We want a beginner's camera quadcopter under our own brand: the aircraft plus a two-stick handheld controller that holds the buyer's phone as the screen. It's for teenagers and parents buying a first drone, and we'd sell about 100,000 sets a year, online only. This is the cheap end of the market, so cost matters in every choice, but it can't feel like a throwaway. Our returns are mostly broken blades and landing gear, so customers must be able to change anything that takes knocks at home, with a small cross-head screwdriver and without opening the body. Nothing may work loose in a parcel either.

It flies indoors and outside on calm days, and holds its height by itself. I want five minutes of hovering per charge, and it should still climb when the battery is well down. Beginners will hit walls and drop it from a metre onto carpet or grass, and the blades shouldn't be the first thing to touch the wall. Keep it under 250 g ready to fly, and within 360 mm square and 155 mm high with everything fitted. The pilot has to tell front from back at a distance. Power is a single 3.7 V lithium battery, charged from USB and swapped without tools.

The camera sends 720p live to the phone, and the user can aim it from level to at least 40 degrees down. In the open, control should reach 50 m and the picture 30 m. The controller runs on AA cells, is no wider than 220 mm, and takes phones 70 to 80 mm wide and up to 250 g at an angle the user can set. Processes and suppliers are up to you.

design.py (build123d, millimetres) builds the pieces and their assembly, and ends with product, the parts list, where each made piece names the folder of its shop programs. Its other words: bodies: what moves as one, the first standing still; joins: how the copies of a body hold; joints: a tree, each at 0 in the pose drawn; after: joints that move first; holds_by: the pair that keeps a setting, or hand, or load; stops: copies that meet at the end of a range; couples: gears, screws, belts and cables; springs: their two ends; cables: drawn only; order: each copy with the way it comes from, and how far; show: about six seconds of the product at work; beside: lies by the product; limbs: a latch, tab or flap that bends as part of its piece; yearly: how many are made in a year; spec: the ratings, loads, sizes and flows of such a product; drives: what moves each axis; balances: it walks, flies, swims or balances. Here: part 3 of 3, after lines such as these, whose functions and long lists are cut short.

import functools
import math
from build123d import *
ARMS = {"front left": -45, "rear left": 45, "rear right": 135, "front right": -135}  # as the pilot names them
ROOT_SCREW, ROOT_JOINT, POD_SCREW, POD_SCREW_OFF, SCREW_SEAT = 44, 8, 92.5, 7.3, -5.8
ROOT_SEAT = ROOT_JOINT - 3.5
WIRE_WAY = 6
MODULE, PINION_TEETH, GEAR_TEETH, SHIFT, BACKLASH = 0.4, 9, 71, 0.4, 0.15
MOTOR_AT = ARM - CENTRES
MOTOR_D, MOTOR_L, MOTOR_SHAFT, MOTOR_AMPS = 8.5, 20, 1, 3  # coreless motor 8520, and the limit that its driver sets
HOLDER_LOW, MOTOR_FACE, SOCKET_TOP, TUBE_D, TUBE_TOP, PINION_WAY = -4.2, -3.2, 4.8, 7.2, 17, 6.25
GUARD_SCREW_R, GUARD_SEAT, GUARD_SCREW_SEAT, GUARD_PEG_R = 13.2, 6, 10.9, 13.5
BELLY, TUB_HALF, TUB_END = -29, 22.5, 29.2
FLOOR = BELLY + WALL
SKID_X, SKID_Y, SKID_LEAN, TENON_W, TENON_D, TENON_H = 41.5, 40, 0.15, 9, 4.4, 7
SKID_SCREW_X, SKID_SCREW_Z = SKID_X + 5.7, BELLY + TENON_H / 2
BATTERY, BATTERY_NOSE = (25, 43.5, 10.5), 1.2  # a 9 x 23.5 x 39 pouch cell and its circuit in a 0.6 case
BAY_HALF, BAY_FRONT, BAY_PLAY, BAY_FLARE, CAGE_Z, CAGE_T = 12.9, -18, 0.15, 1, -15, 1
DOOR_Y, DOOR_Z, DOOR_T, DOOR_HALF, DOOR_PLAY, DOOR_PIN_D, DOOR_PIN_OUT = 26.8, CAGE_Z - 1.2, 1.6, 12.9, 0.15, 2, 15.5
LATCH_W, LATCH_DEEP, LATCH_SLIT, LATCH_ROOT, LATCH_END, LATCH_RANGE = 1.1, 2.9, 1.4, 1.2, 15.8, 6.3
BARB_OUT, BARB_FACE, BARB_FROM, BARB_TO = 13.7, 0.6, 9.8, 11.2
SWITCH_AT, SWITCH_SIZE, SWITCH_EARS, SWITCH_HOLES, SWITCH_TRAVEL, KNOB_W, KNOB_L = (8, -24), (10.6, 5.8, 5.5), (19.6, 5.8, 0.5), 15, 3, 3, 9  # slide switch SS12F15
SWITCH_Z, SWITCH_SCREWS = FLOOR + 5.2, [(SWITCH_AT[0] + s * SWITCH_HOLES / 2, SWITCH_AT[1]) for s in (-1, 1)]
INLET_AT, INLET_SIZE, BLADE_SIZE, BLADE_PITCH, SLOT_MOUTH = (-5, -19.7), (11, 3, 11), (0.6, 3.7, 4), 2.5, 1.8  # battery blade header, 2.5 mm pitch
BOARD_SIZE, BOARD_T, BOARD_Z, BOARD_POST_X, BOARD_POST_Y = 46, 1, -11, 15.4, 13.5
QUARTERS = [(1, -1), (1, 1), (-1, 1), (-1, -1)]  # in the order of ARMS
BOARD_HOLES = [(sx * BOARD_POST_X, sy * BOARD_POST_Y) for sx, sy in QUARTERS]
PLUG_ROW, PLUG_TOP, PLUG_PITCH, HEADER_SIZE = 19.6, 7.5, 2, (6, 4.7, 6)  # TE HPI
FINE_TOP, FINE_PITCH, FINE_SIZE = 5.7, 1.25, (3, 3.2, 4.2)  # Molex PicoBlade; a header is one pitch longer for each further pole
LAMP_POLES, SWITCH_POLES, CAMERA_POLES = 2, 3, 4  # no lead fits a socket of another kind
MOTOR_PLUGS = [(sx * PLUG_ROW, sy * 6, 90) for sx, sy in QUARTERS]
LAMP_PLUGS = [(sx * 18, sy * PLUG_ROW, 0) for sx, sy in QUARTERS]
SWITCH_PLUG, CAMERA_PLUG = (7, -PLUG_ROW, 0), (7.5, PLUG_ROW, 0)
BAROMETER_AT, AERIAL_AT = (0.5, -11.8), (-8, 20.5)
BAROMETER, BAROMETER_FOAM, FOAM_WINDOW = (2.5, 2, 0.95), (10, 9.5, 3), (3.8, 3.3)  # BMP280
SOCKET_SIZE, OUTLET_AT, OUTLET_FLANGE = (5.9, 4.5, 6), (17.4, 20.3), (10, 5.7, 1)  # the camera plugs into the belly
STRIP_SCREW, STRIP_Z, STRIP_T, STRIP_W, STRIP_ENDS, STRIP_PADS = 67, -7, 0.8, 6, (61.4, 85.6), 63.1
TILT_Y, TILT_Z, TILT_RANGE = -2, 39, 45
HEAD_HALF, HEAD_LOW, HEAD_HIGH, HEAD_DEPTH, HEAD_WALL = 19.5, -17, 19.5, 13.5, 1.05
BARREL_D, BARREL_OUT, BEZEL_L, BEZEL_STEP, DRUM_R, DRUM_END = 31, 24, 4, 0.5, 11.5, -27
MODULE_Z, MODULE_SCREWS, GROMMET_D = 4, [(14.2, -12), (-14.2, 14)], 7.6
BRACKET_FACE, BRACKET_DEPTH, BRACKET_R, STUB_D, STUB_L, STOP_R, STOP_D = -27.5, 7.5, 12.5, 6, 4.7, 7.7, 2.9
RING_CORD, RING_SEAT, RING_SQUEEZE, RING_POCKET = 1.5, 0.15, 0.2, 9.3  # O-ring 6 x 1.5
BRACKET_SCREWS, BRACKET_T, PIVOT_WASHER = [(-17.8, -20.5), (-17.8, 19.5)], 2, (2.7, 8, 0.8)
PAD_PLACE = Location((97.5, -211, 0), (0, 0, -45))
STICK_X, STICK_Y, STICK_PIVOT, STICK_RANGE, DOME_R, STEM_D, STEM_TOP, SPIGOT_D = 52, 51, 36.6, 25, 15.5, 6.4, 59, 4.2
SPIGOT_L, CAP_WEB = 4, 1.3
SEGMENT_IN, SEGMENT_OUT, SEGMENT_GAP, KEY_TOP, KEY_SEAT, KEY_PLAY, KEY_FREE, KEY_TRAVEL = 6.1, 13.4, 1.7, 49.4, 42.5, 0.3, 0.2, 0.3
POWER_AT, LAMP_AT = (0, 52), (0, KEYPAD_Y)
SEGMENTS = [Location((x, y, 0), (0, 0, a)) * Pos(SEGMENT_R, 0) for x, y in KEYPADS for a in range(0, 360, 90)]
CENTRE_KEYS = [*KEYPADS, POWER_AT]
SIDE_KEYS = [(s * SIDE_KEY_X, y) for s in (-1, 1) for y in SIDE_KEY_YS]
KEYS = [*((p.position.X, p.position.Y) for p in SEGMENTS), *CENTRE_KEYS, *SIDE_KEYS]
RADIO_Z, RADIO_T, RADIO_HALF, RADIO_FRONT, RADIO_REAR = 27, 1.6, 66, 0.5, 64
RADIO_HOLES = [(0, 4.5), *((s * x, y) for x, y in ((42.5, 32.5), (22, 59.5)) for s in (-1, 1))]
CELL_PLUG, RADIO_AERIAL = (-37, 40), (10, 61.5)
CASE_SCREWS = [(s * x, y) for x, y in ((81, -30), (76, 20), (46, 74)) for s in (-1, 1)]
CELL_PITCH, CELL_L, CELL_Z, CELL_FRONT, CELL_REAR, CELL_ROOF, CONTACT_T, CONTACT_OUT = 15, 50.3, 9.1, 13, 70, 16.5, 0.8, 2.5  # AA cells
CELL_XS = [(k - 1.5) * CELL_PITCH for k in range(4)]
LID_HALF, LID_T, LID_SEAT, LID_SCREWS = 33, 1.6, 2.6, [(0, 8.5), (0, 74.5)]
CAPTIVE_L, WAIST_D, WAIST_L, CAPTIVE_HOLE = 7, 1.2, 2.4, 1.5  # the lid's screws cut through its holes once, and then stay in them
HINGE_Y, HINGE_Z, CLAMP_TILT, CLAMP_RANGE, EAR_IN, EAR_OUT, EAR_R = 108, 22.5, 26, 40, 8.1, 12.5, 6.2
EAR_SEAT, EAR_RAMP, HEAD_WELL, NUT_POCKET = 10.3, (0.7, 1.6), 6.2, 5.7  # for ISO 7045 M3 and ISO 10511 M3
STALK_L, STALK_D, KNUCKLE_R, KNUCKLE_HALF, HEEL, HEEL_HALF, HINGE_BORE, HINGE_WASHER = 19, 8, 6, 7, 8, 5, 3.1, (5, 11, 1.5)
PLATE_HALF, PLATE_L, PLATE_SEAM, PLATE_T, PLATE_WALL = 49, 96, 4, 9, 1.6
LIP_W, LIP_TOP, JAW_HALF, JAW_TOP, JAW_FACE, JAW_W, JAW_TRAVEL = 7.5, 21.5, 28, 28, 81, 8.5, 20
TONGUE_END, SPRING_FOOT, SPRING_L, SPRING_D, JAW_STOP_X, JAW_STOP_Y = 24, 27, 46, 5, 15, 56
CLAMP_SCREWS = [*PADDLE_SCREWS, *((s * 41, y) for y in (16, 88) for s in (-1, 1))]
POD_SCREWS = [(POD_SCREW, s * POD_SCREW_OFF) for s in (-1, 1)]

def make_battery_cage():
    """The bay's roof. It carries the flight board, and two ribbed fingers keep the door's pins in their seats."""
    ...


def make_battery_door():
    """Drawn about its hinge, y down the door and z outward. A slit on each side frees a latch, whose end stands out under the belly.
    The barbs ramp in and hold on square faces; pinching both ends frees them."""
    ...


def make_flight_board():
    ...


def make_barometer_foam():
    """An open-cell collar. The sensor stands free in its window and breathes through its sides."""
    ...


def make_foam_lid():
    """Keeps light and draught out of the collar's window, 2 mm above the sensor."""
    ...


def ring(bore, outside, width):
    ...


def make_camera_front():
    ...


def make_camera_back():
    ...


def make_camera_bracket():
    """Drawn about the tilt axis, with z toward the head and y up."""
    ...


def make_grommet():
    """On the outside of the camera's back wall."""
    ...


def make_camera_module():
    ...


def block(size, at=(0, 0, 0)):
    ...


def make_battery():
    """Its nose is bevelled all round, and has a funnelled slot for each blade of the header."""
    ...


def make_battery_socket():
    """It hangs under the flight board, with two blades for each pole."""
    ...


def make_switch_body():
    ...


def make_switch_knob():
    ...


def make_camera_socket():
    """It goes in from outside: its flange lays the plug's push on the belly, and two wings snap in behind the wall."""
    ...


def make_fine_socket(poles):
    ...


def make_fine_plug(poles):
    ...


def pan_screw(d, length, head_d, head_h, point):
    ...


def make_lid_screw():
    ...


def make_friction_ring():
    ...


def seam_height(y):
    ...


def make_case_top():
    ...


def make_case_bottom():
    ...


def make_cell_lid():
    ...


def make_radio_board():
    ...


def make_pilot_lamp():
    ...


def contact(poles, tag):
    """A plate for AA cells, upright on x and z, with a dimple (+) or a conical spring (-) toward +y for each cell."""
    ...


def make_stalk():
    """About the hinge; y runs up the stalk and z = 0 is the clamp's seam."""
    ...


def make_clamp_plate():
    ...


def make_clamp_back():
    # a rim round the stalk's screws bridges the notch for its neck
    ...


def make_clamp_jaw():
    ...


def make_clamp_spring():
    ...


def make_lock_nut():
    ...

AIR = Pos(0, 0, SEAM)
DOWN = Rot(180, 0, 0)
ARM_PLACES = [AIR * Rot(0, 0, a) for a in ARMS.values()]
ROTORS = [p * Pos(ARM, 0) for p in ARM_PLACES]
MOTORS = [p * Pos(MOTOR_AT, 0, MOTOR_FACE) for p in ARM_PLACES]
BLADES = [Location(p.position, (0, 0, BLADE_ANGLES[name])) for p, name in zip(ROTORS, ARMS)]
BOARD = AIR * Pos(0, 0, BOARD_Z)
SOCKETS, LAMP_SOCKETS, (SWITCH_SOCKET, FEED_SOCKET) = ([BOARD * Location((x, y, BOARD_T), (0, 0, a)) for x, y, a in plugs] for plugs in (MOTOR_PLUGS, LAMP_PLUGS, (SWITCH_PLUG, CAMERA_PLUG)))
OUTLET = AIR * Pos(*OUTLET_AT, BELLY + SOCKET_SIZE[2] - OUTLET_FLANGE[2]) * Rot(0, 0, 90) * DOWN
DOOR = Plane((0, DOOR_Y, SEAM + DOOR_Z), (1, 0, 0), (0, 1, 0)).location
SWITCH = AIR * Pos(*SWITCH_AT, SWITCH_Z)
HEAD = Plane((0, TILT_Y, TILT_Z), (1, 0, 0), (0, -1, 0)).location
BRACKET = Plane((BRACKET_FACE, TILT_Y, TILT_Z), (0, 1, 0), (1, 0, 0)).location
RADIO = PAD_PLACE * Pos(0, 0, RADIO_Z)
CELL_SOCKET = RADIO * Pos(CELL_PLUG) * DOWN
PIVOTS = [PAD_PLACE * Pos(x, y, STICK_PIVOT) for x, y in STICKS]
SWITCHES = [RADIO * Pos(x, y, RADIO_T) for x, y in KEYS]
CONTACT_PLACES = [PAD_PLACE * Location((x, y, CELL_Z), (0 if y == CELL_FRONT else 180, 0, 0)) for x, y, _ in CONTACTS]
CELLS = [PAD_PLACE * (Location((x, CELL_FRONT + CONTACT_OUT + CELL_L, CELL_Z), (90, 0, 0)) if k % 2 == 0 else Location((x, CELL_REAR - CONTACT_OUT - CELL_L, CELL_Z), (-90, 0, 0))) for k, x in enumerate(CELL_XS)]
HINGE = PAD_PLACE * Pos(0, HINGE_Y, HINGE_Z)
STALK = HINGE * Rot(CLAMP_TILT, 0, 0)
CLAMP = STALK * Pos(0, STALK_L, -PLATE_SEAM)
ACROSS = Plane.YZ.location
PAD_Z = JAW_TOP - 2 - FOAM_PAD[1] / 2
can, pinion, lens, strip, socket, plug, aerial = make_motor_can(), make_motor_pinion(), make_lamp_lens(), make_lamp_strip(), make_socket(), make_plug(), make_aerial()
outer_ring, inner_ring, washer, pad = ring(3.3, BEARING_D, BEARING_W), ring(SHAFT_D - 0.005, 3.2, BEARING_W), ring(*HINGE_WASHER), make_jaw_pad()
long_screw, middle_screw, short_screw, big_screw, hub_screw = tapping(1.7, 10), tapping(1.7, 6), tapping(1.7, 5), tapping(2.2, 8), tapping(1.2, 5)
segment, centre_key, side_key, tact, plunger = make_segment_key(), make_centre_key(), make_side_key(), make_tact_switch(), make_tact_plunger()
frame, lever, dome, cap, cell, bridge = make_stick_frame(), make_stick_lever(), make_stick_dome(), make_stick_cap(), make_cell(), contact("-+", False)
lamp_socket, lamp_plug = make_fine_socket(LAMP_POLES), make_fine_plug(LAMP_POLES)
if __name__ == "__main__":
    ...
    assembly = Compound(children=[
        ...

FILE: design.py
        *[p * Pos(STRIP_SCREW, 0, STRIP_Z + STRIP_T) * DOWN * strip for p in ARM_PLACES],  # Lamp strip
        *[p * Pos(STRIP_SCREW, 0, STRIP_Z + STRIP_T) * short_screw for p in ARM_PLACES],  # Lamp screw
        *[p * Pos(seat) * DOWN * long_screw for p in ARM_PLACES for seat in [(ROOT_SCREW, 0, ROOT_SEAT), *((x, y, SCREW_SEAT) for x, y in POD_SCREWS)]],  # Shell screw
        *[p * Pos(GUARD_SCREW_R, 0, GUARD_SCREW_SEAT) * long_screw for p in ROTORS],  # Guard screw
        *[AIR * Rot(0, 0, 90) * Pos(sx * SKID_SCREW_X, sy * SKID_Y, SKID_SCREW_Z) * Rot(0, sx * 90, 0) * short_screw for sx, sy in QUARTERS],  # Skid screw
        AIR * make_battery_cage(),  # Battery cage-1
        DOOR * make_battery_door(),  # Battery door-1
        AIR * Pos(0, BAY_FRONT + 0.05 + BATTERY[1] / 2, FLOOR) * make_battery(),  # Battery-1
        BOARD * Pos(INLET_AT) * make_battery_socket(),  # Battery socket-1
        SWITCH * make_switch_body(),  # Power switch-1
        SWITCH * Pos(-SWITCH_TRAVEL / 2, 0) * make_switch_knob(),  # Power switch knob-1
        *[AIR * Pos(x, y, SWITCH_Z + SWITCH_EARS[2]) * short_screw for x, y in SWITCH_SCREWS],  # Switch screw
        BOARD * make_flight_board(),  # Flight board-1
        *[BOARD * Pos(x, y, BOARD_T) * long_screw for x, y in BOARD_HOLES],  # Board screw
        BOARD * Pos(*AERIAL_AT, BOARD_T) * Rot(0, 0, 180) * aerial,  # Aerial-1
        BOARD * Pos(*BAROMETER_AT, BOARD_T) * block(BAROMETER),  # Barometer-1
        BOARD * Pos(*BAROMETER_AT, BOARD_T) * make_barometer_foam(),  # Barometer foam-1
        BOARD * Pos(*BAROMETER_AT, BOARD_T + BAROMETER_FOAM[2]) * make_foam_lid(),  # Foam lid-1
        *[p * socket for p in (*SOCKETS, CELL_SOCKET)],  # Socket
        *[p * plug for p in (*SOCKETS, CELL_SOCKET)],  # Plug
        *[p * lamp_socket for p in LAMP_SOCKETS],  # Lamp socket
        *[p * lamp_plug for p in LAMP_SOCKETS],  # Lamp plug
        SWITCH_SOCKET * make_fine_socket(SWITCH_POLES),  # Switch socket-1
        SWITCH_SOCKET * make_fine_plug(SWITCH_POLES),  # Switch plug-1
        FEED_SOCKET * make_fine_socket(CAMERA_POLES),  # Camera feed socket-1
        FEED_SOCKET * make_fine_plug(CAMERA_POLES),  # Camera feed plug-1
        OUTLET * make_camera_socket(),  # Camera socket-1

        OUTLET * plug,  # Camera plug-1
        BRACKET * make_camera_bracket(),  # Camera bracket-1
        *[AIR * Pos(x, y, BELLY - BRACKET_T) * DOWN * middle_screw for x, y in BRACKET_SCREWS],  # Bracket screw
        BRACKET * Pos(0, 0, RING_SEAT + (RING_CORD - RING_SQUEEZE) / 2) * make_friction_ring(),  # Friction ring-1
        BRACKET * Pos(0, 0, STUB_L) * ring(*PIVOT_WASHER),  # Pivot washer-1
        BRACKET * Pos(0, 0, STUB_L + PIVOT_WASHER[2]) * big_screw,  # Pivot screw-1
        HEAD * make_camera_front(),  # Camera front-1
        HEAD * make_camera_back(),  # Camera back-1
        HEAD * Pos(0, 0, -HEAD_DEPTH) * make_grommet(),  # Grommet-1
        HEAD * make_camera_module(),  # Camera module-1
        *[HEAD * Pos(x, y, MODULE_Z - 3.5) * DOWN * long_screw for x, y in MODULE_SCREWS],  # Camera screw
        PAD_PLACE * make_case_bottom(),  # Case bottom-1
        PAD_PLACE * make_case_top(),  # Case top-1
        *[PAD_PLACE * Pos(x, y, seam_height(y) - 1.5) * DOWN * big_screw for x, y in CASE_SCREWS],  # Case screw
        RADIO * make_radio_board(),  # Radio board-1
        RADIO * Pos(*RADIO_AERIAL, RADIO_T) * aerial,  # Aerial-2
        *[RADIO * Pos(x, y) * DOWN * big_screw for x, y in RADIO_HOLES],  # Radio screw
        *[p * frame for p in PIVOTS],  # Stick module
        *[p * lever for p in PIVOTS],  # Stick lever
        *[p * dome for p in PIVOTS],  # Stick dome
        *[p * cap for p in PIVOTS],  # Stick cap
        *[p * Pos(0, 0, STEM_TOP - STICK_PIVOT + SPIGOT_L + CAP_WEB) * middle_screw for p in PIVOTS],  # Cap screw
        *[p * tact for p in SWITCHES],  # Key switch
        *[p * plunger for p in SWITCHES],  # Key plunger
        *[PAD_PLACE * p * segment for p in SEGMENTS],  # Segment key
        *[PAD_PLACE * Pos(p) * centre_key for p in CENTRE_KEYS],  # Centre key
        *[PAD_PLACE * Pos(p) * side_key for p in SIDE_KEYS],  # Side key
        RADIO * Pos(*LAMP_AT, RADIO_T) * make_pilot_lamp(),  # Pilot lamp-1
        CONTACT_PLACES[0] * contact("+", True),  # Plus contact-1
        CONTACT_PLACES[2] * contact("-", True),  # Minus contact-1
        *[CONTACT_PLACES[k] * bridge for k in (1, 3, 4)],  # Bridge contact
        *[p * cell for p in CELLS],  # Cell
        PAD_PLACE * make_cell_lid(),  # Cell lid-1
        *[PAD_PLACE * Pos(x, y, 1.5) * DOWN * make_lid_screw() for x, y in LID_SCREWS],  # Lid screw
        STALK * make_stalk(),  # Stalk-1
        *[HINGE * ACROSS * Pos(0, 0, s * (KNUCKLE_HALF + EAR_IN) / 2 - HINGE_WASHER[2] / 2) * washer for s in (-1, 1)],  # Hinge washer
        HINGE * ACROSS * Pos(0, 0, EAR_SEAT) * pan_screw(3, 25, 5.6, 2.4, 0.36),  # Hinge screw-1
        HINGE * ACROSS * Pos(0, 0, -EAR_SEAT) * DOWN * make_lock_nut(),  # Hinge nut-1
        CLAMP * make_clamp_plate(),  # Clamp plate-1
        CLAMP * make_clamp_back(),  # Clamp back-1
        *[CLAMP * Pos(x, y, 1.5) * DOWN * short_screw for x, y in CLAMP_SCREWS],  # Clamp screw
        CLAMP * make_clamp_jaw(),  # Clamp jaw-1
        CLAMP * Pos(0, SPRING_FOOT, PLATE_T / 2) * Rot(-90, 0, 0) * make_clamp_spring(),  # Clamp spring-1
        CLAMP * Pos(0, LIP_W + 0.05, PAD_Z) * Rot(-90, 0, 0) * pad,  # Jaw pad-1
        CLAMP * Pos(0, JAW_FACE + 0.1, PAD_Z) * Rot(90, 0, 0) * pad,  # Jaw pad-2
    ])


# ---------------------------------------------------------------- product
def at(place, x=0.0, y=0.0, z=0.0):
    return [round(v, 3) for v in (place * Pos(x, y, z)).position]


def way(place, x, y, z):
    return [round(v, 5) for v in ((place * Pos(x, y, z)).position - place.position).normalized()]


def copies(name, count):
    return [f"{name}-{k + 1}" for k in range(count)]


def put(names, direction=None, travel=0):
    return {"put": [names] if isinstance(names, str) else names, **({"from": direction, "travel": travel} if direction else {})}


def made(folder, material, finish):
    return {"folder": folder, "material": material, "finish": finish}


def bought(name, material, finish, grams, **more):
    return {"bought": name, "material": material, "finish": finish, "grams": grams, **more}


def tapping_screw(d, length, finish="nickel"):
    thread = {"male": True, "d": d, "pitch": -round(0.33 * d, 2), "from": [0, 0, 0], "to": [0, 0, -length]}
    return bought(f"pan head tapping screw for plastics {d} x {length}, cross recess", "steel", finish, round(0.0055 * d * d * (length + 2.4 * d), 2), threads=[thread])


def lead(d, colour, *points):
    """A wire through (body, place, point, direction)."""
    return {"d": d, "finish": f"{colour} plastic", "through": [[body, at(place, *p), way(place, *v)] for body, place, p, v in points]}


BLACK, WHITE, UP, BELOW = "#202022 plastic", "#f1f1f3 plastic", [0, 0, 1], [0, 0, -1]
PROPELLERS = ["Front propeller A-1", "Rear propeller B-1", "Rear propeller A-1", "Front propeller B-1"]
TURNING = (-1, 1, -1, 1)  # seen from above: 1 is anticlockwise
GUARDS = [*copies("Front guard", 2), *copies("Rear guard", 2)]
KEY_CAPS = [*copies("Segment key", len(SEGMENTS)), *copies("Centre key", len(CENTRE_KEYS)), *copies("Side key", len(SIDE_KEYS))]
STICK_NAMES = ("left stick", "right stick")
CELL_CONTACTS = ["Plus contact-1", "Minus contact-1", *copies("Bridge contact", 3)]
CLAMP_PIECES = ["Stalk-1", "Clamp plate-1", "Clamp back-1", *copies("Clamp screw", len(CLAMP_SCREWS)), "Clamp spring-1", "Jaw pad-1"]
# A motor turns against its rotor; its hand is named as seen from the pinion's end
MOTOR, REVERSED_MOTOR = (f"coreless DC motor 8520, {hand} leads, 3.7 V, 63000 rpm unloaded, 0.32 ohm, with {PINION_TEETH}-tooth pinion of module {MODULE}"
                         for hand in ("clockwise, red and blue", "anticlockwise, white and black"))
CANS, PINIONS = ([f"{'Motor' if turn < 0 else 'Reversed motor'} {part}-{k // 2 + 1}" for k, turn in enumerate(TURNING)] for part in ("can", "pinion"))
STICK_MODULE = "two-axis thumb stick module, 2 x 10k, spring centred"
TACT, SLIDE_SWITCH, BEARING = "tactile switch 6 x 6 x 17, 50 mA", "slide switch SS12F15 with screw ears, 9 mm knob, 0.5 A", "ball bearing MR52 2 x 5 x 2.5"
# At the propeller, in N m: 3.9 mN m an ampere over the idle 0.2 A. Hover takes 4400 rpm, 5.6 mN m and 1.6 A, for 6 minutes.
# Full throttle on a charged pack gives 9.5 mN m at 2.6 A and lifts 1.7 times the aircraft's 184 g; at 3.7 V, with warm motors, it lifts 1.3 times.
# The peak is the driver's limit of 3 A; a blocked motor would draw 11.6 A without it.
RPM, RATED, PEAK = 5650, 0.006, 0.0105
PLUG = "plug TE HPI 440129-2, two poles, 2 mm pitch, 3 A"
LATCHES = {"left latch": 1, "right latch": -1}
CELL_LEADS = len(MOTOR_PLUGS) + 1  # the number of the transmitter's plug and socket
FINE_LEADS = {"Lamp": (LAMP_POLES, len(LAMP_PLUGS)), "Switch": (SWITCH_POLES, 1), "Camera feed": (CAMERA_POLES, 1)}  # poles, copies
FINE_SOCKETS, FINE_PLUGS = ([c for name, (_, count) in FINE_LEADS.items() for c in copies(f"{name} {half}", count)] for half in ("socket", "plug"))
BOARD_SOCKETS = [*copies("Socket", len(MOTOR_PLUGS)), *FINE_SOCKETS]
PLUG_Z = BOARD_Z + BOARD_T + FINE_TOP


def plug_pole(socket, side, poles=None):
    """Where a wire enters its plug. A fine plug carries its two wires on its outer poles."""
    span, top = ((poles - 1) * FINE_PITCH, FINE_TOP) if poles else (PLUG_PITCH, PLUG_TOP)
    return "airframe", socket, (side * span / 2, 0, top), (0, 0, -1)


def arm_leads(k):
    """Two wires from the motor and two from the lamp, through the notches of the arm's rib to their plugs."""
    arm, side, wires = ARM_PLACES[k], -QUARTERS[k][0] * QUARTERS[k][1], []
    top = MOTOR_FACE + MOTOR_L
    for pole, motor_colour, lamp_colour in zip((-1, 1), ("red", "blue") if TURNING[k] < 0 else ("white", "black"), ("red", "black")):
        w, on_arm = 0.45 * pole, lambda *rows: [("airframe", arm, p, v) for p, v in rows]
        wires.append(lead(0.8, motor_colour, *on_arm(((MOTOR_AT + 0.6, 2.5 * w, top), (0, 0, 1)), ((MOTOR_AT - 2, 2 * w, top + 3), (-1, 0, 0)), ((MOTOR_AT - 4.7, w, top - 1), (0, 0, -1)),
                                                     ((MOTOR_AT - 4.8, w, 10), (0, 0, -1)), ((MOTOR_AT - 10, w, 4.5), (-1, 0, -0.1)), ((ROOT_SCREW, side * WIRE_WAY + w, -1.5), (-1, 0.2 * side, 0)),
                                                     ((24, side * 9.5 + w, 4), (-1, 0, 0))), plug_pole(SOCKETS[k], pole)))
        wires.append(lead(0.7, lamp_colour, *on_arm(((STRIP_PADS, 1.5 * pole, STRIP_Z + STRIP_T), (0, 0, 1)), ((STRIP_PADS - 5, 1.2 * pole - side, -1.5), (-1, -0.3 * side, 0)),
                                                    ((ROOT_SCREW, w - side * WIRE_WAY, -1.5), (-1, 0, 0)), ((31, w - side * 3, 3), (-1, 0.4 * side, 0))), plug_pole(LAMP_SOCKETS[k], pole, LAMP_POLES)))
    return wires


def body_leads(pole, colour):
    """One pole of the switch's and the camera's wiring."""
    air, w = lambda *rows: [("airframe", AIR, p, v) for p, v in rows], 0.45 * pole
    (sx, sy), (wx, wy) = SWITCH_AT, OUTLET_AT
    return [lead(0.7, colour, *air(((sx + SWITCH_TRAVEL * (pole > 0), sy, SWITCH_Z + SWITCH_SIZE[2] + 2.5), (0, 0, 1)), ((sx + 1 + pole, -25, BOARD_Z + 1), (0, 0, 1)),
                                   ((SWITCH_PLUG[0] + pole, -25.4, PLUG_Z), (0, 0, 1)), ((SWITCH_PLUG[0] + pole, -22.5, PLUG_Z + 3), (0, 1, 0))), plug_pole(SWITCH_SOCKET, pole, SWITCH_POLES)),
            lead(0.7, colour, ("camera", HEAD, (w, 0, MODULE_Z - 2), (0, 0, -1)), ("camera", HEAD, (w, 0, -HEAD_DEPTH - 2), (0, 0, -1)),
                 *air(((8 + w, 30, BELLY - 21), (0.5, 0, 1))), ("airframe", OUTLET, (pole * PLUG_PITCH / 2, 0, PLUG_TOP), (0, 0, -1))),
            lead(0.7, colour, ("airframe", OUTLET, (pole * PLUG_PITCH / 2, 0, 0), (0, 0, -1)),
                 *air(((wx + w, 25, BOARD_Z), (-0.2, 0.1, 1)), ((12 + w, 24.6, PLUG_Z + 2), (-0.6, -0.4, 0.7))), plug_pole(FEED_SOCKET, pole, CAMERA_POLES))]


def cell_lead(pole, colour):
    """From a contact's tag, in a slack loop of about 110 mm over the cell bay, to the plug under the radio board."""
    (x, y), roof = CELL_PLUG, CELL_ROOF + 4.5
    rows = [((CELL_XS[3] * pole, CELL_FRONT + 0.5, CELL_ROOF + 3.4), (0, 1, 0.2)), ((2 * pole - 4, 42, roof), (0, 1, 0)), ((-22, 62 + pole, roof), (-1, 0, 0)),
            ((x - 1 - pole, y + 14, 15), (0, -0.6, -0.8)), ((x + pole, y + 5, 9), (0, -1, 0))]
    return lead(1, colour, *(("airframe", PAD_PLACE, p, v) for p, v in rows), ("airframe", CELL_SOCKET, (pole * PLUG_PITCH / 2, 0, PLUG_TOP), (0, 0, -1)))


def drive_steps(k):
    n, rings = k + 1, lambda i: [f"Bearing outer ring-{i}", f"Bearing inner ring-{i}"]
    return {"group": f"drive {n}", "steps": [
        put(f"Motor holder-{n}"), put(rings(2 * k + 1), BELOW, 5), put(rings(2 * k + 2), UP, 5),
        {"group": f"shaft {n}", "steps": [put(f"Rotor shaft-{n}"), put(f"Main gear-{n}", UP, 45)]}, put(f"@shaft {n}", BELOW, 45),
        put([CANS[k], PINIONS[k]], UP, 28)]}


BACK, OUT_OF_CLAMP, PAD_X = [0, 1, 0], way(CLAMP, 0, 0, -1), way(PAD_PLACE, 1, 0, 0)
product = {
    "name": "Camera quadcopter with transmitter",
    "yearly": 100000,
    "balances": True,  # it flies
    "pieces": {
        "Lower shell": made("lower_shell", "ABS", BLACK),
        "Canopy": made("canopy", "ABS", WHITE),
        "Rear shell": made("rear_shell", "ABS", BLACK),
        "Skid": made("skid", "PP", BLACK),
        "Front guard": made("guard", "PP", WHITE),
        "Rear guard": made("guard", "PP", BLACK),
        "Front propeller A": made("propeller_a", "PP", WHITE),
        "Rear propeller A": made("propeller_a", "PP", BLACK),
        "Front propeller B": made("propeller_b", "PP", WHITE),
        "Rear propeller B": made("propeller_b", "PP", BLACK),
        "Rotor shaft": made("rotor_shaft", "stainless steel 420", "steel"),
        "Main gear": made("main_gear", "acetal (POM)", "white plastic"),
        "Motor holder": made("motor_holder", "PA6-GF30", BLACK),
        "Lamp lens": made("lamp_lens", "PC", "clear"),
        "Lamp strip": made("lamp_strip", "FR4", "white plastic"),
        "Battery cage": made("battery_cage", "ABS", BLACK),
        "Battery door": made("battery_door", "ABS", BLACK),
        "Flight board": made("flight_board", "FR4", "green plastic"),
        "Barometer foam": made("barometer_foam", "foam", "black foam"),
        "Foam lid": made("foam_lid", "foam", "black foam"),
        "Camera bracket": made("camera_bracket", "ABS", BLACK),
        "Camera front": made("camera_front", "ABS", BLACK),
        "Camera back": made("camera_back", "ABS", BLACK),
        "Case bottom": made("case_bottom", "ABS", BLACK),
        "Case top": made("case_top", "ABS", BLACK),
        "Cell lid": made("cell_lid", "ABS", BLACK),
        "Radio board": made("radio_board", "FR4", "green plastic"),
        "Stick dome": made("stick_dome", "ABS", BLACK),
        "Stick cap": made("stick_cap", "ABS", BLACK),
        "Segment key": made("segment_key", "ABS", BLACK),
        "Centre key": made("centre_key", "ABS", BLACK),
        "Side key": made("side_key", "ABS", BLACK),
        "Stalk": made("stalk", "PA6-GF30", BLACK),
        "Clamp plate": made("clamp_plate", "ABS", BLACK),
        "Clamp back": made("clamp_back", "ABS", BLACK),
        "Clamp jaw": made("clamp_jaw", "ABS", BLACK),
        "Clamp spring": made("clamp_spring", "spring steel", "steel"),
        "Jaw pad": made("jaw_pad", "foam", "black foam"),
        "Motor can": bought(MOTOR, "steel", "steel", 4.8),
        "Motor pinion": bought(MOTOR, "brass", "brass", 0.4),
        "Reversed motor can": bought(REVERSED_MOTOR, "steel", "steel", 4.8),
        "Reversed motor pinion": bought(REVERSED_MOTOR, "brass", "brass", 0.4),
        "Bearing outer ring": bought(BEARING, "steel", "steel", 0.13),
        "Bearing inner ring": bought(BEARING, "steel", "steel", 0.06),
        "Battery": bought("lithium polymer battery pack, 3.7 V 700 mAh 25C, cased, with protection circuit, thermistor, micro-USB charger and blade contacts", "ABS", "grey plastic", 20.5),
        "Battery socket": bought("battery blade header for boards, four blades of 7 A, 2.5 mm pitch", "PA6", BLACK, 0.7),
        "Power switch": bought(SLIDE_SWITCH, "steel", "steel", 0.7),
        "Power switch knob": bought(SLIDE_SWITCH, "PA6", BLACK, 0.12),
        "Socket": bought("header TE HPI 440054-2, two poles, 2 mm pitch, 3 A", "PA6", "white plastic", 0.1),
        "Camera socket": bought("two-pole snap-in panel socket with flange and leads, 2 mm pitch, 3 A", "PA6", BLACK, 0.18),
        "Camera plug": bought(PLUG, "PA6", "white plastic", 0.07),
        "Grommet": bought("split rubber grommet for a 7.6 hole in a 1 mm wall, bore 1.6", "rubber", "black rubber", 0.15),
        "Plug": bought(PLUG, "PA6", "white plastic", 0.07),
        **{f"{name} socket": bought(f"header Molex PicoBlade 53047-0{poles}10, {poles} poles, 1.25 mm pitch, 1 A", "PA6", "white plastic", round(0.025 * poles, 2)) for name, (poles, _) in FINE_LEADS.items()},
        **{f"{name} plug": bought(f"plug Molex PicoBlade 51021-0{poles}00, {poles} poles, 1.25 mm pitch, 1 A", "PA6", "white plastic", round(0.02 * poles, 2)) for name, (poles, _) in FINE_LEADS.items()},
        "Barometer": bought("pressure sensor BMP280", "steel", "steel", 0.02),
        "Aerial": bought("insulated aerial wire, 31 mm", "copper", "grey plastic", 0.1),
        "Camera module": bought("Wi-Fi camera module 720p, 3.7 V 0.35 A, with lens, aerial and lead", "FR4", "black glass", 4.5),
        "Friction ring": {"bought": "ORING 6x1.5"},
        "Pivot washer": bought("washer DIN 9021, 2.7 x 8 x 0.8", "steel", "zinc steel", 0.28),
        "Stick module": bought(STICK_MODULE, "steel", "steel", 4),
        "Stick lever": bought(STICK_MODULE, "PA6", BLACK, 0.7),
        "Key switch": bought(TACT, "PA6", BLACK, 0.25),
        "Key plunger": bought(TACT, "PA6", BLACK, 0.2),
        "Pilot lamp": bought("red LED 5 mm, 2 V 10 mA, on a spacer", "PC", "#8c1418 plastic", 0.5),
        "Plus contact": bought("toothed contact plate with plus dimple and solder tag", "spring steel", "nickel", 0.5),
        "Minus contact": bought("toothed contact plate with minus spring and solder tag", "spring steel", "nickel", 0.7, flexible=True),
        "Bridge contact": bought("toothed contact plate with plus dimple and minus spring", "spring steel", "nickel", 1.2, flexible=True),
        "Cell": {"bought": "CELL AA", "grams": 23},
        "Hinge washer": bought("rubber washer 5 x 11 x 1.5, 80 Shore A", "rubber", "black rubber", 0.14),
        "Hinge screw": {"bought": "ISO7045 M3x25"},
        "Hinge nut": {"bought": "ISO10511 M3"},
        "Propeller screw": tapping_screw(1.2, 5),
        "Bracket screw": tapping_screw(1.7, 6),
        "Lid screw": bought(f"captive pan head tapping screw for plastics 1.7 x {CAPTIVE_L}, waisted shank, cross recess", "steel", "nickel", 0.16,
                            threads=[{"male": True, "d": 1.7, "pitch": -0.56, "from": [0, 0, -WAIST_L], "to": [0, 0, -CAPTIVE_L]}]),
        **{f"{name} screw": tapping_screw(1.7, length, "blackened steel") for name, length in (("Skid", 5), ("Cap", 6))},
        **{f"{name} screw": tapping_screw(1.7, 5) for name in ("Lamp", "Switch", "Clamp")},
        **{f"{name} screw": tapping_screw(1.7, 10) for name in ("Shell", "Guard", "Board", "Camera")},
        **{f"{name} screw": tapping_screw(2.2, 8) for name in ("Pivot", "Case", "Radio")}},
    "bodies": {
        "airframe": ["Lower shell-1"],
        **{f"{name} rotor": [PROPELLERS[k], f"Propeller screw-{k + 1}", f"Rotor shaft-{k + 1}", f"Main gear-{k + 1}", f"Bearing inner ring-{2 * k + 1}", f"Bearing inner ring-{2 * k + 2}"]
           for k, name in enumerate(ARMS)},
        **{f"{name} motor": [PINIONS[k]] for k, name in enumerate(ARMS)},
        "camera": ["Camera front-1", "Camera back-1", "Camera module-1", "Grommet-1", *copies("Camera screw", 2)],
        "door": ["Battery door-1"],
        "switch knob": ["Power switch knob-1"],
        **{name: [f"{part}-{k + 1}" for part in ("Stick lever", "Stick dome", "Stick cap", "Cap screw")] for k, name in enumerate(STICK_NAMES)},
        **{f"key {k + 1}": [f"Key plunger-{k + 1}", cap] for k, cap in enumerate(KEY_CAPS)},
        "clamp": CLAMP_PIECES,
        "jaw": ["Clamp jaw-1", "Jaw pad-2"]},
    "joins": [
        *(join for n, can in enumerate(CANS, 1) for join in ([f"Main gear-{n}", f"Rotor shaft-{n}", "press"], [can, f"Motor holder-{n}", "press"])),
        # A shaft is a push fit in its inner rings, and slides out once its propeller is off
        *([f"Bearing {a} ring-{k + 1}", f"{b}-{k // 2 + 1}", "press"] for k in range(8) for a, b in (("outer", "Motor holder"), ("inner", "Rotor shaft"))),
        # A plug holds by its friction lock and is pulled by hand
        ["Camera plug-1", "Camera socket-1", "press"],
        *([f"Plug-{n}", f"Socket-{n}", "press"] for n in range(1, CELL_LEADS + 1)),
        *([plug, socket, "press"] for plug, socket in zip(FINE_PLUGS, FINE_SOCKETS)),
        ["Camera socket-1", "Lower shell-1", "snap"],
        *([c, "Flight board-1", "solder"] for c in (*BOARD_SOCKETS, "Battery socket-1", "Barometer-1", "Aerial-1")),
        ["Barometer foam-1", "Flight board-1", "glue"], ["Foam lid-1", "Barometer foam-1", "glue"],
        *([c, "Radio board-1", "solder"] for c in (*copies("Key switch", len(KEYS)), *copies("Stick module", 2), "Pilot lamp-1", "Aerial-2", f"Socket-{CELL_LEADS}")),
        *([cap, f"Key plunger-{k + 1}", "rests"] for k, cap in enumerate(KEY_CAPS)),
        *([c, "Case bottom-1", "press"] for c in CELL_CONTACTS),
        *([f"Stick dome-{n}", f"Stick lever-{n}", "press"] for n in (1, 2)),
        ["Jaw pad-1", "Clamp plate-1", "glue"], ["Jaw pad-2", "Clamp jaw-1", "glue"]],
    "joints": [
        *({"name": f"{name} rotor", "type": "hinge", "on": "airframe", "moves": f"{name} rotor", "at": at(ROTORS[k]), "axis": [0, 0, TURNING[k]]} for k, name in enumerate(ARMS)),
        *({"name": f"{name} motor", "type": "hinge", "on": "airframe", "moves": f"{name} motor", "at": at(MOTORS[k]), "axis": [0, 0, TURNING[k]]} for k, name in enumerate(ARMS)),
        {"name": "camera tilt", "type": "hinge", "on": "airframe", "moves": "camera", "at": at(HEAD, DRUM_END), "axis": [1, 0, 0], "range": [0, TILT_RANGE], "holds_by": ["Friction ring-1", "Camera front-1"]},
        {"name": "door", "type": "hinge", "on": "airframe", "moves": "door", "at": at(DOOR), "axis": [1, 0, 0], "range": [0, 90], "after": dict.fromkeys(LATCHES, LATCH_RANGE), "holds_by": "hand"},
        {"name": "power", "type": "slide", "on": "airframe", "moves": "switch knob", "at": at(SWITCH), "axis": [1, 0, 0], "range": [0, SWITCH_TRAVEL], "holds_by": ["Power switch knob-1", "Power switch-1"]},
        *({"name": name, "type": "ball", "on": "airframe", "moves": name, "at": at(PIVOTS[k]), "axis": UP, "range": [-STICK_RANGE, STICK_RANGE],
           "holds_by": [f"Stick lever-{k + 1}", f"Stick module-{k + 1}"]} for k, name in enumerate(STICK_NAMES)),
        *({"name": f"key {k + 1}", "type": "slide", "on": "airframe", "moves": f"key {k + 1}", "at": at(p, z=2), "axis": BELOW, "range": [0, KEY_TRAVEL],
           "holds_by": [f"Key plunger-{k + 1}", f"Key switch-{k + 1}"]} for k, p in enumerate(SWITCHES)),
        {"name": "clamp tilt", "type": "hinge", "on": "airframe", "moves": "clamp", "at": at(HINGE), "axis": PAD_X, "range": [0, CLAMP_RANGE], "holds_by": ["Hinge washer-1", "Stalk-1"]},
        {"name": "jaw", "type": "slide", "on": "clamp", "moves": "jaw", "at": at(CLAMP, 0, JAW_STOP_Y, PLATE_T / 2), "axis": way(CLAMP, 0, 1, 0), "range": [0, JAW_TRAVEL]}],
    "limbs": [{"name": name, "of": "Battery door-1", "box": [[min(xs), LATCH_ROOT, -1], [max(xs), LATCH_END + 1, LATCH_DEEP]], "at": at(DOOR, s * (DOOR_HALF - LATCH_W / 2), LATCH_ROOT), "axis": way(DOOR, 0, 0, s), "range": [0, LATCH_RANGE]}
              for name, s in LATCHES.items() for xs in [(s * (DOOR_HALF - LATCH_W - LATCH_SLIT / 2), s * (BARB_OUT + 0.5))]],
    "stops": [
        {"joint": "camera tilt", "at": 0, "between": ["Camera front-1", "Camera bracket-1"]},
        {"joint": "camera tilt", "at": TILT_RANGE, "between": ["Camera back-1", "Camera bracket-1"]},
        {"joint": "door", "at": 90, "between": ["Battery door-1", "Lower shell-1"]},
        *({"joint": "clamp tilt", "at": end, "between": ["Stalk-1", "Case bottom-1"]} for end in (0, CLAMP_RANGE)),
        *({"joint": "jaw", "at": end, "between": ["Clamp jaw-1", "Clamp plate-1"]} for end in (0, JAW_TRAVEL))],
    "couples": [{"follows": f"{name} motor", "drive": f"{name} rotor", "ratio": -GEAR_TEETH / PINION_TEETH, "between": [PINIONS[k], f"Main gear-{k + 1}"]} for k, name in enumerate(ARMS)],
    "drives": [{"joint": f"{name} rotor", "by": [CANS[k], PINIONS[k]], "rated": RATED, "peak": PEAK, "speed": 6 * RPM} for k, name in enumerate(ARMS)],
    "springs": [{"copy": "Clamp spring-1", "from": ["clamp", at(CLAMP, 0, SPRING_FOOT + SPRING_L, PLATE_T / 2)], "to": ["jaw", at(CLAMP, 0, SPRING_FOOT, PLATE_T / 2)]}],
    # Aircraft, VBAT: the battery, 3.7 V, 11 A at full throttle and 12.5 A at most, through its own protection circuit and the blade header J1 under the flight board.
    #   It is charged out of the aircraft, at its own micro-USB socket.
    #   Motors, 2.6 A each and 3 A peak: from VBAT through plugs J2 to J5 and a 28 AWG pair in each arm; low-side switches Q1 to Q4 with 3 A flywheel diodes.
    #   Two motors are wired for each hand, so all four plugs are alike. Each switch returns through a 10 milliohm shunt, which an amplifier (U6 to U9) turns into 0.5 V an ampere.
    #   U1 reads that in every pulse: it shortens the pulses above 3 A, and stops all four motors if one stays at that limit for 0.3 s.
    #   Lamps, 20 mA each: fine two-pole plugs J6 to J9 and a second pair in each arm; switch Q5.
    # Aircraft, VSW: VBAT behind the power switch (three-pole plug J10), 0.45 A. It feeds the camera (four-pole plug J11, a pair to the socket in the belly, the camera's own lead) and the regulator.
    # Aircraft, +3V0: regulator U5, 50 mA, for processor U1, radio U2 with its wire aerial, motion sensor U3, barometer U4 and the four amplifiers.
    # Stop: the power switch takes the gate drive away and pull-downs shut Q1 to Q4; the transmitter's stop key does so through the processor. No brakes or encoders.
    # Transmitter: four AA cells, 6 V, 50 mA, by two wires and plug J1 to the radio board; fuse F1 and regulator to +3V3 for processor, radio, keys, lamp and buzzer.
    #   The power key puts the processor to sleep and wakes it; the sticks are fed from one of its pins, so they draw nothing meanwhile.
    "cables": [cell_lead(-1, "red"), cell_lead(1, "black"), *body_leads(-1, "red"), *body_leads(1, "black"), *(wire for k in range(4) for wire in arm_leads(k))],
    "order": [
        put("Lower shell-1"),
        put(copies("Lamp lens", 4), UP, 18), put(copies("Lamp strip", 4), UP, 12), put(copies("Lamp screw", 4), UP, 15),
        *(drive_steps(k) for k in range(4)), *(put(f"@drive {n}", UP, 15) for n in range(1, 5)),
        put(["Power switch-1", "Power switch knob-1"], UP, 36), put(copies("Switch screw", 2), UP, 32), put("Camera socket-1", BELOW, 8),
        put("Battery-1", BACK, 65),  # it goes in last, the same way, under the open door; here before the door
        put("Battery door-1", UP, 32), put("Battery cage-1", UP, 28),
        {"group": "flight board", "steps": [put("Flight board-1"), put([*BOARD_SOCKETS, "Barometer-1", "Aerial-1"], UP, 10), put("Battery socket-1", BELOW, 5),
                                            put("Barometer foam-1", UP, 10), put("Foam lid-1", UP, 10)]},
        put("@flight board", UP, 26), put(copies("Board screw", 4), UP, 24), put([*copies("Plug", len(MOTOR_PLUGS)), *FINE_PLUGS], UP, 14),
        put("Canopy-1", UP, 36), put("Rear shell-1", UP, 36), put(copies("Shell screw", 12), BELOW, 42),
        put(copies("Skid", 2), BELOW, 10), *(put(f"Skid screw-{k + 1}", [0, sx, 0], 8) for k, (sx, _) in enumerate(QUARTERS)),
        put(GUARDS, UP, 30), put(copies("Guard screw", 4), UP, 15),
        put(PROPELLERS, UP, 20), *(put(f"Propeller screw-{k + 1}", way(p, -1, 0, 0), 8) for k, p in enumerate(BLADES)),
        {"group": "camera", "steps": [
            put("Camera front-1"), put("Camera module-1", BACK, 28),
            {"group": "bracket", "steps": [put("Camera bracket-1"), put("Friction ring-1", [1, 0, 0], 8), put("Pivot washer-1", [1, 0, 0], 5), put("Pivot screw-1", [1, 0, 0], 12)]},
            put("@bracket", BACK, 28), put("Camera back-1", BACK, 20), put(copies("Camera screw", 2), BACK, 26), put("Grommet-1", BACK, 5)]},
        put("@camera", BELOW, 70), put(copies("Bracket screw", 2), BELOW, 10), put("Camera plug-1", BELOW, 6),
        {"group": "transmitter", "steps": [
            # The case lies face down; its holes take the keys and clock them
            put("Case top-1"), put(KEY_CAPS[len(SEGMENTS):], BELOW, 40), put(KEY_CAPS[:len(SEGMENTS)], BELOW, 40),
            {"group": "radio board", "steps": [
                put("Radio board-1"), *(put([f"Key switch-{k + 1}", f"Key plunger-{k + 1}"], UP, 20) for k in range(len(KEYS))),
                *(put([f"Stick module-{n}", f"Stick lever-{n}"], UP, 28) for n in (1, 2)), put(["Pilot lamp-1", "Aerial-2"], UP, 25),
                put(f"Socket-{CELL_LEADS}", BELOW, 8), put(copies("Stick dome", 2), UP, 16)]},
            put("@radio board", BELOW, 55), put(copies("Radio screw", len(RADIO_HOLES)), BELOW, 24),
            put(f"Plug-{CELL_LEADS}", BELOW, 20),  # its leads are soldered to the contacts' tags beforehand, and let the halves lie side by side
            {"group": "cell bay", "steps": [put("Case bottom-1"), put(CELL_CONTACTS, BELOW, 24)]}, put("@cell bay", BELOW, 25),
            put(copies("Case screw", len(CASE_SCREWS)), BELOW, 40), put(copies("Stick cap", 2), UP, 8), put(copies("Cap screw", 2), UP, 14),
            put(copies("Cell", 4), BELOW, 20), put("Cell lid-1", BELOW, 6), put(copies("Lid screw", 2), BELOW, 10),
            {"group": "clamp", "steps": [
                put("Clamp plate-1"), put("Clamp jaw-1", OUT_OF_CLAMP, 32), put("Clamp spring-1", OUT_OF_CLAMP, 10), put("Stalk-1", OUT_OF_CLAMP, 12), put("Clamp back-1", OUT_OF_CLAMP, 8),
                put(copies("Clamp screw", len(CLAMP_SCREWS)), OUT_OF_CLAMP, 10), put(copies("Jaw pad", 2), way(CLAMP, 0, 0, 1), 18),
                put("Hinge washer-1", way(PAD_PLACE, -1, 0, 0), 5), put("Hinge washer-2", PAD_X, 5)]},
            put("@clamp", way(PAD_PLACE, 0, 1, 0), 20), put("Hinge nut-1", way(PAD_PLACE, -1, 0, 0), 10), put("Hinge screw-1", PAD_X, 34)]},
        put("@transmitter", [1, 0, 0], 180)],
    "show": [
        {"move": {"power": SWITCH_TRAVEL, "key 11": KEY_TRAVEL}, "seconds": 0.4},
        {"light": True, "move": {"key 11": 0, "left stick.tilt": 20, **{f"{name} rotor": 360 for name in ARMS}}, "seconds": 1.2},
        {"move": {"camera tilt": 40, "left stick.tilt": 0, "right stick.lean": 20, **{f"{name} rotor": 1800 for name in ARMS}}, "seconds": 2.2, "steady": True},
        {"move": {"camera tilt": 0, "right stick.lean": 0, "clamp tilt": 30, "jaw": 15, **{f"{name} rotor": 3240 for name in ARMS}}, "seconds": 2.2, "steady": True}],
    "beside": ["Case bottom-1"],
    "spec": {"grams": 500, "volts": 3.7},
}
